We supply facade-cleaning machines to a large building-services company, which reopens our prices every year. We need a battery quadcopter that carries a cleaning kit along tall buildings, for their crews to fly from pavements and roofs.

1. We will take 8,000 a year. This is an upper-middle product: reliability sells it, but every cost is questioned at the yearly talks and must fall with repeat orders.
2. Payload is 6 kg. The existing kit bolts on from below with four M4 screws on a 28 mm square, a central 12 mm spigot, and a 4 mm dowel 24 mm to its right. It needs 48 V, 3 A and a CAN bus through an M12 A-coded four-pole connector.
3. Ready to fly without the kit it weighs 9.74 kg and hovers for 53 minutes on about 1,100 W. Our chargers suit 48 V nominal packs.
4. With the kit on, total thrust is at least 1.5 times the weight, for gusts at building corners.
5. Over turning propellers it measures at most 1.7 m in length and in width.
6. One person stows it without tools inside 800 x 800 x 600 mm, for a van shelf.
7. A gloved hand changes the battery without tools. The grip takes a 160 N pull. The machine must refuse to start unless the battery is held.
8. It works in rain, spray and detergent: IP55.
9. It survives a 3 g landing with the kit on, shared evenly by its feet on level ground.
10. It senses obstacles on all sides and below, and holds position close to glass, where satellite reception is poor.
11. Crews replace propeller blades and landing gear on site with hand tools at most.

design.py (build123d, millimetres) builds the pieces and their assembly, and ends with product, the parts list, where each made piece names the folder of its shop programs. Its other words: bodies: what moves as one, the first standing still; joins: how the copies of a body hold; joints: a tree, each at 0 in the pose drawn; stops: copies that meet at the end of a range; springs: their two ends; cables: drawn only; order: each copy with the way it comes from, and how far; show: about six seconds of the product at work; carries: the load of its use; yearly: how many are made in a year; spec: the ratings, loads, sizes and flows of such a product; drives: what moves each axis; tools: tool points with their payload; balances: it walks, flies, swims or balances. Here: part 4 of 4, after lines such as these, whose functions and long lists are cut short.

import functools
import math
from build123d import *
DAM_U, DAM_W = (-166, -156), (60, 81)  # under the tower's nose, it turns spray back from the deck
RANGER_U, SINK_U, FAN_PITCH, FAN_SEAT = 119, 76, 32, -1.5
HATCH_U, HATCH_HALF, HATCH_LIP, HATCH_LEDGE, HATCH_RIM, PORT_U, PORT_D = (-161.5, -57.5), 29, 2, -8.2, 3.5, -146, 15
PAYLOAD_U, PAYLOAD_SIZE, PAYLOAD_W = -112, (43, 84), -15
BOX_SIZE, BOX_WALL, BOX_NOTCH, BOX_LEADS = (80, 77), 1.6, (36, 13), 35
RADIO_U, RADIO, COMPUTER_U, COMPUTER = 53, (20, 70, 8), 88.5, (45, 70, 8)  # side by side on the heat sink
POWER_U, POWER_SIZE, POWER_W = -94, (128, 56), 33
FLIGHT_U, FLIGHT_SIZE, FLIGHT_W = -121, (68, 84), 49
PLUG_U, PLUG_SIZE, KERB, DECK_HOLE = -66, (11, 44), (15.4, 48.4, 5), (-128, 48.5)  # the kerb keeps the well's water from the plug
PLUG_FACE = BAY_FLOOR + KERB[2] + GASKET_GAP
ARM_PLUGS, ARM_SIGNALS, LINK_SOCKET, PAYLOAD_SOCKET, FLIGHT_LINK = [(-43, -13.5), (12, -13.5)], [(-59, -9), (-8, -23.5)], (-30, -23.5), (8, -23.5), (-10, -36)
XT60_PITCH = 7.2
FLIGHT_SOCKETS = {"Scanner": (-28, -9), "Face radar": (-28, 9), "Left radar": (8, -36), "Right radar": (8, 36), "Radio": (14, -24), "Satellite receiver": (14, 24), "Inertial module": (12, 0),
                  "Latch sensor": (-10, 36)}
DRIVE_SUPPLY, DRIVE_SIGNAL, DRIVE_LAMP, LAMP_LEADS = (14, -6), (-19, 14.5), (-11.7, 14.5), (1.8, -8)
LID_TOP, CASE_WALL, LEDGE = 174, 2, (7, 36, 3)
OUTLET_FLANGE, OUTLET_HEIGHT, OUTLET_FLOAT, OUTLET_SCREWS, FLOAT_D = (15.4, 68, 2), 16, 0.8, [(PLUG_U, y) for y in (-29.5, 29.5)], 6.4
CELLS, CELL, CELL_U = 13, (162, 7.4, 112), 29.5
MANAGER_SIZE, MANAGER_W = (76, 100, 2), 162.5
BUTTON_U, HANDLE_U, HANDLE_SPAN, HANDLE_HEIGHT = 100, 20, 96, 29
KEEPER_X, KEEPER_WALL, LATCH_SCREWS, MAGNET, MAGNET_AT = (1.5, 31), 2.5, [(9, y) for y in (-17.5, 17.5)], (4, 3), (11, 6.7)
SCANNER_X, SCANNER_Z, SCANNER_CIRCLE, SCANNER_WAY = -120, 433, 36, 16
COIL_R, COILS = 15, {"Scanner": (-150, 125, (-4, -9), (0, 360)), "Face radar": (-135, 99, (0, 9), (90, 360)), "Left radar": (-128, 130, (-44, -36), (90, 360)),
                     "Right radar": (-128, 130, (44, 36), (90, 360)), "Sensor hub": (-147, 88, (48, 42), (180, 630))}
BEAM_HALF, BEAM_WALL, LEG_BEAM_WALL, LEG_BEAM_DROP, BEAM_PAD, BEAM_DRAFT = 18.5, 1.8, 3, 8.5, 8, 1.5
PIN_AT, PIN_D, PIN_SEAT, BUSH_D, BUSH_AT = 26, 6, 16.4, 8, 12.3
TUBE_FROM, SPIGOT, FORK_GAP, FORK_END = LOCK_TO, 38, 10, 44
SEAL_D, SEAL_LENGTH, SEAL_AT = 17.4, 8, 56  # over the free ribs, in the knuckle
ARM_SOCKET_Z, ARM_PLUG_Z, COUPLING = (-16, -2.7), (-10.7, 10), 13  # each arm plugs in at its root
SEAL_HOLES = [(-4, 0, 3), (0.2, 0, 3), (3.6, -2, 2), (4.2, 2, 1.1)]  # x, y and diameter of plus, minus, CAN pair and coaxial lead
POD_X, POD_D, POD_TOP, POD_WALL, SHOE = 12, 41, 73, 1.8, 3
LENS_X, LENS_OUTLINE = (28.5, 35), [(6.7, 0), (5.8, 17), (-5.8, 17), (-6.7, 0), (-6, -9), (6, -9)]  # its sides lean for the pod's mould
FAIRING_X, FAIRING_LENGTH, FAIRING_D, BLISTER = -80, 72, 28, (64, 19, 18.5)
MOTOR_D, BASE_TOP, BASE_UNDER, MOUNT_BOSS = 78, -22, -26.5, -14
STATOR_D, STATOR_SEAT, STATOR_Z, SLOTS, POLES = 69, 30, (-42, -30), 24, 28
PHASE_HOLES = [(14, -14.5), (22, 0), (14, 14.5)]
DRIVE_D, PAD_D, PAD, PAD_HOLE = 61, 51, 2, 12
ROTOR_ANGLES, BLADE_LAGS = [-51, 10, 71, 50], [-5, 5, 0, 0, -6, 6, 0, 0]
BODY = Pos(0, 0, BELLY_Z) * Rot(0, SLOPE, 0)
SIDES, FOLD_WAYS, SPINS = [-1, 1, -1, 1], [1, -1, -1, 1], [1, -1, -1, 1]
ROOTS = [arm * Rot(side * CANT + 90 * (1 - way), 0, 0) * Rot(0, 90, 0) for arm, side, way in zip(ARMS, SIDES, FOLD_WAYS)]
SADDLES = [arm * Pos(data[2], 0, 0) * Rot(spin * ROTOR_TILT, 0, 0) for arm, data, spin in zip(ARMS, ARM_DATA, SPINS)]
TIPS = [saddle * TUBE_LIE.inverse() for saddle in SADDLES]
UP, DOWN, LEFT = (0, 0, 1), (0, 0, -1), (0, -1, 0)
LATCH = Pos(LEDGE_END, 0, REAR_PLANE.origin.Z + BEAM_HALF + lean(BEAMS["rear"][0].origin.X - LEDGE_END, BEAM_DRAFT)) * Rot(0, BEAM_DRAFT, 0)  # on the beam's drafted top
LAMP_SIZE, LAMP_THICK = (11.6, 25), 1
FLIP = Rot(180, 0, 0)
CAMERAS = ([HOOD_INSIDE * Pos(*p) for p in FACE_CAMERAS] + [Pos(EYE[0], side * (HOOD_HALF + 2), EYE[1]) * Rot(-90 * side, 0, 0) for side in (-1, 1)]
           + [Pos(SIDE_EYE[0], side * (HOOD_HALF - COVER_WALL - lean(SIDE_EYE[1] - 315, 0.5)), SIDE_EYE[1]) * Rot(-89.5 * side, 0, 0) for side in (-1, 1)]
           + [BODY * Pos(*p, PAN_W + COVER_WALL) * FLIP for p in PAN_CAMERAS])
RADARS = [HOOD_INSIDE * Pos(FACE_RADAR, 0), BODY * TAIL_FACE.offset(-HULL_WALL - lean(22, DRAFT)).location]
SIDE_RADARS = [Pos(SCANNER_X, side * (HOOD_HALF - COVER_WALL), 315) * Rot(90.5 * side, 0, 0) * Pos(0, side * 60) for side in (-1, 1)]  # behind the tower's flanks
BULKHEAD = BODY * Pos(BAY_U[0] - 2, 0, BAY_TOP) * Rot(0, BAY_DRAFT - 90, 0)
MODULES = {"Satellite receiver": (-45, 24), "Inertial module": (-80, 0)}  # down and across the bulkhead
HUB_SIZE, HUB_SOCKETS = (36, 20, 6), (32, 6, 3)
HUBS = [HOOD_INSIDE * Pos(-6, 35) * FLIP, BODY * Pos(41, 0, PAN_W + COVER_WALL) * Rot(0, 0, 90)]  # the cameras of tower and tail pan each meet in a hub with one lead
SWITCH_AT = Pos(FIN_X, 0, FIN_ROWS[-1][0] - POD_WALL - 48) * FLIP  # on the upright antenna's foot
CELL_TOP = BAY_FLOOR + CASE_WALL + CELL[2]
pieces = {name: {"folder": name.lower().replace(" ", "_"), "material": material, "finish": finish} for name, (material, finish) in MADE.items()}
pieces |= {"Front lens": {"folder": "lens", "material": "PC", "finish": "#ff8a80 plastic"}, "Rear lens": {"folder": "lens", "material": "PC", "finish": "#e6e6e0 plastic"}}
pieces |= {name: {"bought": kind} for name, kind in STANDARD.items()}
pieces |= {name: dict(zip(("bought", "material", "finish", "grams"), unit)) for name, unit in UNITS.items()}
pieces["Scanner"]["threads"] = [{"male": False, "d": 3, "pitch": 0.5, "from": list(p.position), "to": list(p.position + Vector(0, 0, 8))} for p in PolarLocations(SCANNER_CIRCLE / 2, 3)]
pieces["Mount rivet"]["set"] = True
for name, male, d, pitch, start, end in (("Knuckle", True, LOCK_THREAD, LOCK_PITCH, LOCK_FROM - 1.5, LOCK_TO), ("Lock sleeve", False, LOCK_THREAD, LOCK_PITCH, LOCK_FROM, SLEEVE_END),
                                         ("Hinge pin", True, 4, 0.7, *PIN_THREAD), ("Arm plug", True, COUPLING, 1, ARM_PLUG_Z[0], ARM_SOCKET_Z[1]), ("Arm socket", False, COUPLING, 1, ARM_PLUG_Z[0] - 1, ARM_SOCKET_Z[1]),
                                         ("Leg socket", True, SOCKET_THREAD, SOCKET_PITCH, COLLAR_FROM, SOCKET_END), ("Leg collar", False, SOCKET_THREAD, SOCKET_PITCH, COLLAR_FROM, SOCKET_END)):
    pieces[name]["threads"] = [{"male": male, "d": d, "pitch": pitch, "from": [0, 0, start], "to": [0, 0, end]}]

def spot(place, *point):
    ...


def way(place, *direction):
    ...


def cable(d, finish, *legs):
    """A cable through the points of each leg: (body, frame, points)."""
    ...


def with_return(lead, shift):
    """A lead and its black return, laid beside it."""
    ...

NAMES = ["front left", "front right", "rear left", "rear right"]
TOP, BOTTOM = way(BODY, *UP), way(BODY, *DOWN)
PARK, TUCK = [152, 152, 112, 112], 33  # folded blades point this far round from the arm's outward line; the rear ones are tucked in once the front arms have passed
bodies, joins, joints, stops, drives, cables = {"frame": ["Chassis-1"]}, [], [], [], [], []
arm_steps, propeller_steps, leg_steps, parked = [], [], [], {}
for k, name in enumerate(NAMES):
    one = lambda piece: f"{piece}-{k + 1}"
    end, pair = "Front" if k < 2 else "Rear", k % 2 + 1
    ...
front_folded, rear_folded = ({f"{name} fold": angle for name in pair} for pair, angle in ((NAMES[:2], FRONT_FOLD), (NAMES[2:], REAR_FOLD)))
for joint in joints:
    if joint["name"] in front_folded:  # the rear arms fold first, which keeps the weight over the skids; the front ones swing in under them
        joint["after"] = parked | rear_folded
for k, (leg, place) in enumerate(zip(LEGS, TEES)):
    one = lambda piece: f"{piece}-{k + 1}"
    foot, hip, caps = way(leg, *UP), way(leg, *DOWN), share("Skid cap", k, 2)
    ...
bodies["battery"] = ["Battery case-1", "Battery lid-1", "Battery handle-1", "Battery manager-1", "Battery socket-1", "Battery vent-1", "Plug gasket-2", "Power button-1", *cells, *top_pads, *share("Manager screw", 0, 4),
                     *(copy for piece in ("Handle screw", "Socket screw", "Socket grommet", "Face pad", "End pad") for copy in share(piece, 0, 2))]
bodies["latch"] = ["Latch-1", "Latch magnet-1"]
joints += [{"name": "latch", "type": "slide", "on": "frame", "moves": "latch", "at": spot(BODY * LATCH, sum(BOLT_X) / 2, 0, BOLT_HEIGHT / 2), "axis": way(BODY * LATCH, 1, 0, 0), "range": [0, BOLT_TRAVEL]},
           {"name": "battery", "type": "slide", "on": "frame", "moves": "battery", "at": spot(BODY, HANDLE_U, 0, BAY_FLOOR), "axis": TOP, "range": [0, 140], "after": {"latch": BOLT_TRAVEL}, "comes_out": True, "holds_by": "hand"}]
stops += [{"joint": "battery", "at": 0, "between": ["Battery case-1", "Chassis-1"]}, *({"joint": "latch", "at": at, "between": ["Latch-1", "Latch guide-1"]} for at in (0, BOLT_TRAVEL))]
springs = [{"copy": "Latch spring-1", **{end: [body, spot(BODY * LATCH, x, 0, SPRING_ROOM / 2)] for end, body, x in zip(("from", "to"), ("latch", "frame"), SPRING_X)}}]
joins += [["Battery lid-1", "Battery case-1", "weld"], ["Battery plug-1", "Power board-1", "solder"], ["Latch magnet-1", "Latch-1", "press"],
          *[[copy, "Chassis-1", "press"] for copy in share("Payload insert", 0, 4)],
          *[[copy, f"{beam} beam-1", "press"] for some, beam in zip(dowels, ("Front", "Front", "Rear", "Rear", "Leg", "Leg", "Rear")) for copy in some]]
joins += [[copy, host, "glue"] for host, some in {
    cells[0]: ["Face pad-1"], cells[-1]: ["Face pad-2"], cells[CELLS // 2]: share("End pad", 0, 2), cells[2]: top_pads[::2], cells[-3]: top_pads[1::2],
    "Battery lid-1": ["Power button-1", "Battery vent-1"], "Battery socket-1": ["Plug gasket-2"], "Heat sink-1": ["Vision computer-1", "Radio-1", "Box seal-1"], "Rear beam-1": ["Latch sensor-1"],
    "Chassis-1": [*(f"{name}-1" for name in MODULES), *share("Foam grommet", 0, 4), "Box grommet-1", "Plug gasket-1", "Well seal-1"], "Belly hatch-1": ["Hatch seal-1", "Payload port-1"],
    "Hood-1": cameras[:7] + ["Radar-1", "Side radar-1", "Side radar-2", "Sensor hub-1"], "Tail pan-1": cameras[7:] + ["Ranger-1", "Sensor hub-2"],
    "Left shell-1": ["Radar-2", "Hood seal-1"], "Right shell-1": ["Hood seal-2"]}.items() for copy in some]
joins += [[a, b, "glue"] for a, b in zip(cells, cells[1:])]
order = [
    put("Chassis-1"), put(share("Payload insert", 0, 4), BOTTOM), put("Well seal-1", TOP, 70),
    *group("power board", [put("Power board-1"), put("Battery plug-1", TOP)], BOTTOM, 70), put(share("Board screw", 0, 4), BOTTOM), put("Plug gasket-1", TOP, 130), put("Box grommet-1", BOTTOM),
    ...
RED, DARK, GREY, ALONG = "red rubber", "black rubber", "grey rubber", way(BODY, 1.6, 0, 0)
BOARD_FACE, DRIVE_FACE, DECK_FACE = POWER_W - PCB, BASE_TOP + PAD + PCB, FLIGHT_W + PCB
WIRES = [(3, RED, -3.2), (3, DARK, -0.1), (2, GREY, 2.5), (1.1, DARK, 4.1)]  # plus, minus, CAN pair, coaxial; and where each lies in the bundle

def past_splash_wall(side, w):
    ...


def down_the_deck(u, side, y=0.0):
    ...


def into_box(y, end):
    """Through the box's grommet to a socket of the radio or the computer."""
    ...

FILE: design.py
def coil(name):
    """Its angles count from the front, down and aft."""
    u, w, (y0, y1), (start, end) = COILS[name]
    return [(u - COIL_R * math.cos(math.radians(a)), y0 + (y1 - y0) * (a - start) / (end - start), w - COIL_R * math.sin(math.radians(a))) for a in range(start, end + 1, 45)]


def under_the_deck(side, y, w):
    return [(-108, side * y, 31), (-60, side * y, 35), *past_splash_wall(side, w)]


radio, computer = (functools.partial(into_box, end=u) for u in (RADIO_U + 3.5, COMPUTER_U - 7))
beside_well = lambda side, lane: [(-68 - lane, side * 62, 38), (-48 - lane, side * 62, 70 + lane), *((u, side * 62, w + lane) for u, w in ((0, 92), (44, 100), (85, 112), (118, 126)))]
for k, name in enumerate(NAMES):
    side, rear, arm = SIDES[k], k // 2, f"{name} arm"
    for i, (d, colour, lane) in enumerate(WIRES):
        u, y = (ARM_PLUGS if i < 2 else ARM_SIGNALS)[rear]
        u, y = POWER_U + u + (0.5, -0.5, 0, 0)[i] * XT60_PITCH * (1 - 2 * rear), -side * y
        start = [(u, y, BOARD_FACE), (u, y, BOARD_FACE - (22 if i < 2 else 7))]
        if i == 3 and rear:
            receiver = BODY.inverse() * BULKHEAD * Pos(*MODULES["Satellite receiver"])
            u, y = DECK_HOLE[0] + 11, side * DECK_HOLE[1]
            start = [*(spot(receiver, -10, 8 * side, z) for z in (8, 20)), *down_the_deck(u, side)]
        elif i == 3:
            start = [*radio(3.5 * side - 9)[::-1], *under_the_deck(side, 52, 37)[::-1]]
        if rear:
            inside = [(u, side * 27, 0), (u + 5, side * 48, 12)] if i < 2 else [(u + 13, side * 27, 17), (-80, side * 50, 21)] if i == 2 else [(u + 12, y, 26), (-84, side * 54, 26)]
            inside += beside_well(side, lane)
        else:
            inside = [(-155, side * 19, 4 + 3 * i), (-172, side * 38, 14 + lane)] if i < 2 else [(-165, side * 24, 18), (-175, side * 44, 21)] if i == 2 else [(-150, side * 50, 26), (-170, side * 50, 24)]
        x = -lane * FOLD_WAYS[k]
        hole = [-FOLD_WAYS[k] * v for v in SEAL_HOLES[i][:2]]  # plug and seal grip the leads on each side of the fold; between them they lie inside the bend and go slack
        cables.append(cable(d, colour, ("frame", BODY, start + inside), ("frame", ROOTS[k], [(*hole, ARM_SOCKET_Z[0] - z) for z in (2, 0)])))
        through_fold = [("frame", ROOTS[k], [*((*hole, ARM_PLUG_Z[1] + z) for z in (0, 2)), (x, 5.3, PIN_AT - 2)]),
                        (arm, ROOTS[k], [(x, 5.3, PIN_AT + 6), *((*hole, z) for z in (SEAL_AT - 3, SEAL_AT, TUBE_FROM + SPIGOT))])]
        hand = (1, -1, 1, 0)[i]
        tail = [(-40, 3 * hand, lane + 3), (0, 5 * hand, lane + 1)]
        if i < 2:
            tail += [(DRIVE_SUPPLY[0] - 3.5, -hand * DRIVE_SUPPLY[1], -5), *((DRIVE_SUPPLY[0], -hand * DRIVE_SUPPLY[1], z) for z in (-13, DRIVE_FACE))]
        elif i == 2:
            tail += [(11, 7, 0), (12.5, 10.5, -6), (4, 15.5, -9.3), (DRIVE_SIGNAL[0] + 4, 15, -9.3), *((*DRIVE_SIGNAL, DRIVE_FACE + z) for z in (6, 0))]
        else:
            tail += [(POD_X, 0, z) for z in (9, 26.5)] if rear else [spot(SWITCH_AT, 0, 0, z) for z in (12, 5)]
        cables.append(cable(d, colour, *through_fold, (arm, TIPS[k], tail)))
        if i == 3 and not rear:  # each side antenna has a port of its own on the switch
            cables += [cable(d, colour, (arm, TIPS[k], [(px, (4 if px > 0 else 1.2) * y, pz) for px, _, pz in tail[::-1]]), (arm, SADDLES[k] * Pos(FAIRING_X, 0, 0), [(7, 2 * y, 2), (0, 8 * y, 0), (0, 15.3 * y, 0)])) for y in (-1, 1)]
    cables += [cable(3, "yellow rubber", (arm, TIPS[k], [(*p, BASE_TOP + PAD), (*p, STATOR_Z[1])])) for p in PHASE_HOLES]
    cables += [cable(1, colour, (arm, TIPS[k], [*((DRIVE_LAMP[0] + y / 3, DRIVE_LAMP[1], DRIVE_FACE + z) for z in (0, 5)), (-6, 17 + y / 3, -11.3), (9, 16 + y / 3, -8), (16 + y / 3, 9, -3.5), (20, 3 + y, -1),
                                                (25, y, 4 + LAMP_LEADS[1]), (LENS_X[0] - LAMP_THICK, y, 4 + LAMP_LEADS[1])]))
               for colour, y in ((RED, -LAMP_LEADS[0]), (DARK, LAMP_LEADS[0]))]

hub_socket = lambda k, port: ("frame", HUBS[k], [(3.8 * (port - 3.5), 0, HUB_SIZE[2] + HUB_SOCKETS[2] + z) for z in (4, 0)])
flight_socket = lambda name: [(FLIGHT_U + FLIGHT_SOCKETS[name][0], FLIGHT_SOCKETS[name][1], DECK_FACE + w) for w in (0, 10)]
for i, place in enumerate(CAMERAS):
    eye = BODY.inverse() * place
    u, y, _ = spot(eye, 0, 0, 0)
    lead = [[a - b for a, b in zip(spot(eye, 0, 0, z), way(BODY.inverse(), 0, 0, 4.8 * (i in (3, 4))))] for z in (-6, -15)]
    if u > SINK_U:  # the rear pair's leads lean forward, past the edge of the belly's opening
        lead[1][0] -= 6
    cables.append(cable(0.9, DARK, ("frame", BODY, lead + [(x, math.copysign(33, y), 6) for x in (112, 56) if u > SINK_U]), hub_socket(i // 7, i % 7)))
for name, place, z in (("Scanner", Pos(SCANNER_X, 0, SCANNER_Z) * FLIP, 0), ("Face radar", RADARS[0] * FLIP, 7), ("Left radar", SIDE_RADARS[0], 6), ("Right radar", SIDE_RADARS[1], 6),
                       *((name, BULKHEAD * Pos(*MODULES[name]), z) for name, z in zip(MODULES, (8, 14)))):
    over_dam = [(DAM_U[1], 0, DAM_W[1] + 3)] * (name == "Face radar")
    turn_aft = [(1.5, 0, z + 7), (5, 0, z + 11), (11, 0, z + 14)] * (name in ("Left radar", "Right radar"))
    spare = coil(name) if name in COILS else []
    cables += with_return(cable(1.4, GREY, ("frame", place, [(0, 0, z), (0, 0, z + 3), *turn_aft]), ("frame", BODY, over_dam + spare + flight_socket(name)[::-1])), ALONG if abs(FLIGHT_SOCKETS[name][1]) > 30 else (0, 1.5, 0))
link_u, link_y, port_u = POWER_U + LINK_SOCKET[0], -LINK_SOCKET[1], POWER_U + PAYLOAD_SOCKET[0]
cables += [
    *with_return(cable(1.5, GREY, ("frame", BODY, [(link_u, -link_y, BOARD_FACE), (link_u, -link_y, 23), (-136, -31, 18), (-137, -47, 27), (-134, -47, 41), (-132, -47, 56), (-131, -42, 63),
                                    *((FLIGHT_U + FLIGHT_LINK[0], FLIGHT_LINK[1], DECK_FACE + w) for w in (6, 0))])), ALONG),
    *with_return(cable(1.5, GREY, ("frame", BODY, [(link_u, link_y, BOARD_FACE), (link_u, link_y, 23), (-113, 31, 19), *under_the_deck(1, 43, 29), *computer(10)])), (0, 1.5, 0)),  # computer's supply
    *with_return(cable(1.4, GREY, ("frame", BODY, [*flight_socket("Radio"), (-114, -38, 68), *down_the_deck(DECK_HOLE[0] + 7, -1, 1), *under_the_deck(-1, 46, 29), *radio(-9)])), (0, -1.5, 0)),
    *with_return(cable(1.5, RED, ("frame", BODY, [(port_u, PAYLOAD_SOCKET[1], BOARD_FACE), (port_u, PAYLOAD_SOCKET[1], 20), (-102, -14, 10), (-122, -1, 12), (PORT_U + 6, -1, 13), (PORT_U, -1, 7), (PORT_U, -1, 3)])), (0, 1.6, 0)),  # payload port
    cable(2, GREY, ("frame", BODY, [(port_u, -PAYLOAD_SOCKET[1], BOARD_FACE), (port_u, -PAYLOAD_SOCKET[1], 20), (-102, 14, 10), (-122, 3, 12), (PORT_U + 6, 3, 13), (PORT_U, 3, 7), (PORT_U, 3, 3)])),  # its CAN pair
    *with_return(cable(1.4, GREY, ("frame", BODY, [*down_the_deck(DECK_HOLE[0] - 4, 1), *under_the_deck(1, 48, 33), *computer(6)][::-1] + coil("Sensor hub")), hub_socket(0, 7)), (0, 1.5, 0)),  # tower's link
    *with_return(cable(1.4, GREY, ("frame", BODY, [(34, 13, 12), (20, 9, 11), (13, -6, 11), (13, -22, 13), (14, -27, 20), (15, -21, 27), (17, -6, 31), (23, 1.5, 34), *computer(2.5)][::-1]),
                       hub_socket(1, 7)), (0, 1.5, 0)),  # tail pan's link, with a bight behind the splash wall to let the pan down
    cable(1.4, DARK, ("frame", BODY, [(RADIO_U + u, y, BOX_LEADS) for u, y in ((3.5, -20), (0, -20), (-4, -21.5), (-6, -26), (-4, -30.5), (0, -32), (11, -32))]),  # screened video link from the computer to the radio
          ("frame", BODY, [(COMPUTER_U + u, y, BOX_LEADS + w) for u, y, w in ((-17, -23, 2.5), (-17, -14, 2.5), (-17, 8, 2.5), (-17, 15, 2.5), (-11, 22, 0), (-7, 22, 0))])),
    *with_return(cable(1, RED, ("frame", BODY, [(SINK_U - 20, 2, 4), (SINK_U - 23, 2, 5), (47, 2, 7)]), hub_socket(1, 4)), (0, 1.1, 0)),  # fan
    cable(1.4, GREY, ("frame", BODY, [(RANGER_U, 21, 2), (RANGER_U - 3, 27, 4), (95, 29, 5), (54, 25, 6)]), hub_socket(1, 6)),
    cable(1.4, GREY, ("frame", RADARS[1], [(0, 0, -7), (0, 0, -11)]), ("frame", BODY, [(128, -20, 45), (120, -52, 32), (60, -53, 33), (34, -46, 33), (26, -16, 33), *computer(-1)])),
    cable(1, GREY, ("frame", BODY * LATCH, [(*MAGNET_AT, -BEAM_WALL - z) for z in (3, 9)]),
          ("frame", BODY, [(130, 45, 126), *beside_well(1, -5.2)[::-1], (-80, 56, 28), (-116, 51, 27), *down_the_deck(DECK_HOLE[0] + 2, 1, 2)[::-1], (-129, 43, 66), *flight_socket("Latch sensor")[::-1]]))]
manager_front, manager_rear, lead_w, tabs = HANDLE_U - MANAGER_SIZE[0] / 2, HANDLE_U + MANAGER_SIZE[0] / 2, CELL_TOP + 3.3, (90, 105)
cell_y = lambda k: (k - CELLS // 2) * CELL[1]
from_socket = lambda y: ("battery", BODY, [(PLUG_U, y, PLUG_FACE + OUTLET_HEIGHT), (PLUG_U, y, lead_w - 17), (PLUG_U + 5, y, lead_w - 4), (PLUG_U + 18, y, lead_w + 0.5), (manager_front, y, lead_w)])
cables.append(cable(2.5, GREY, from_socket(0)))  # data
for colour, side, u in ((RED, -1, tabs[1]), (DARK, 1, tabs[0])):
    y, end = 7 * side, -side * cell_y(0)
    cables += [cable(6, colour, from_socket(y)),
               cable(6, colour, ("battery", BODY, [(u, end, CELL_TOP), (u, 0.9 * end, CELL_TOP + 6), (u - 3, side * 25, CELL_TOP + 7), (79, side * 12, lead_w), (manager_rear, side * 10, lead_w)])),
               cable(1, colour, ("battery", BODY, [(BUTTON_U, y / 3, LID_TOP - 12), (BUTTON_U - 6, y / 3, lead_w + 1.5), (manager_rear, y / 3, lead_w + 1.5)]))]
for k in range(CELLS - 1):  # the cells' flat tabs are welded in series, 12 x 1, drawn round; each has a balancing lead
    u, y = tabs[k % 2], cell_y(k + 0.5)
    cables += [cable(1, "copper", ("battery", BODY, [(u, cell_y(k), CELL_TOP), (u, y, CELL_TOP + 3), (u, cell_y(k + 1), CELL_TOP)])),
               cable(0.8, GREY, ("battery", BODY, [(u - 2, cell_y(k), CELL_TOP), (u - 5, cell_y(k), CELL_TOP + 1), (79, 0.14 * y, CELL_TOP + 2), (manager_rear, 0.14 * y, CELL_TOP + 2.5)]))]

spun = lambda turns: {f"{name} rotor": spin * 360 * turns for name, spin in zip(NAMES, SPINS)}
straight = {f"{name} blade {'AB'[i]}": -BLADE_LAGS[2 * k + i] for k, name in enumerate(NAMES) for i in (0, 1)}
stowed = parked | {joint: turn + parked[joint] for joint, turn in spun(7).items()}
tucked = lambda angle: {f"{NAMES[k]} rotor": stowed[f"{NAMES[k]} rotor"] - FOLD_WAYS[k] * angle for k in (2, 3)}
product = {
    "name": "Facade-cleaning quadcopter", "yearly": 8000, "pieces": pieces, "bodies": bodies, "joins": joins, "joints": joints, "stops": stops, "drives": drives,
    "springs": springs, "cables": cables, "order": order, "balances": True,
    "tools": [{"on": "Payload plate-1", "at": spot(BODY, PAYLOAD_U, 0, PAYLOAD_W), "payload_kg": 6}],
    "carries": [{"on": ["Payload plate-1"], "newtons": 59}],
    "show": [{"move": spun(1) | straight, "seconds": 0.6, "steady": True}, {"move": spun(6), "seconds": 2, "steady": True},
             {"move": stowed, "seconds": 0.9}, *({"move": pair, "seconds": 0.8} for pair in (rear_folded, front_folded)), *({"move": tucked(angle), "seconds": 0.3} for angle in (TUCK, 0)),
             *({"move": dict.fromkeys(pair, 0), "seconds": 0.6} for pair in (front_folded, rear_folded)), {"move": dict.fromkeys(parked, 0) | spun(8), "seconds": 0.7}],
    # IP55: tower, deck and keel are the dry side, shut by seals and the splash wall; battery well and tail are wet, drained, and hold sealed units only.
    "spec": {"grams": 9740, "volts": 48, "ip": 55, "run_hours": 0.88, "watts": 1100,
             "loads": [{"on": f"Motor mount-{k + 1}", "newtons": 70, "way": way(TIPS[k], *UP)} for k in (0, 2)] + [{"on": "Battery handle-1", "newtons": 160, "way": TOP}]},
}
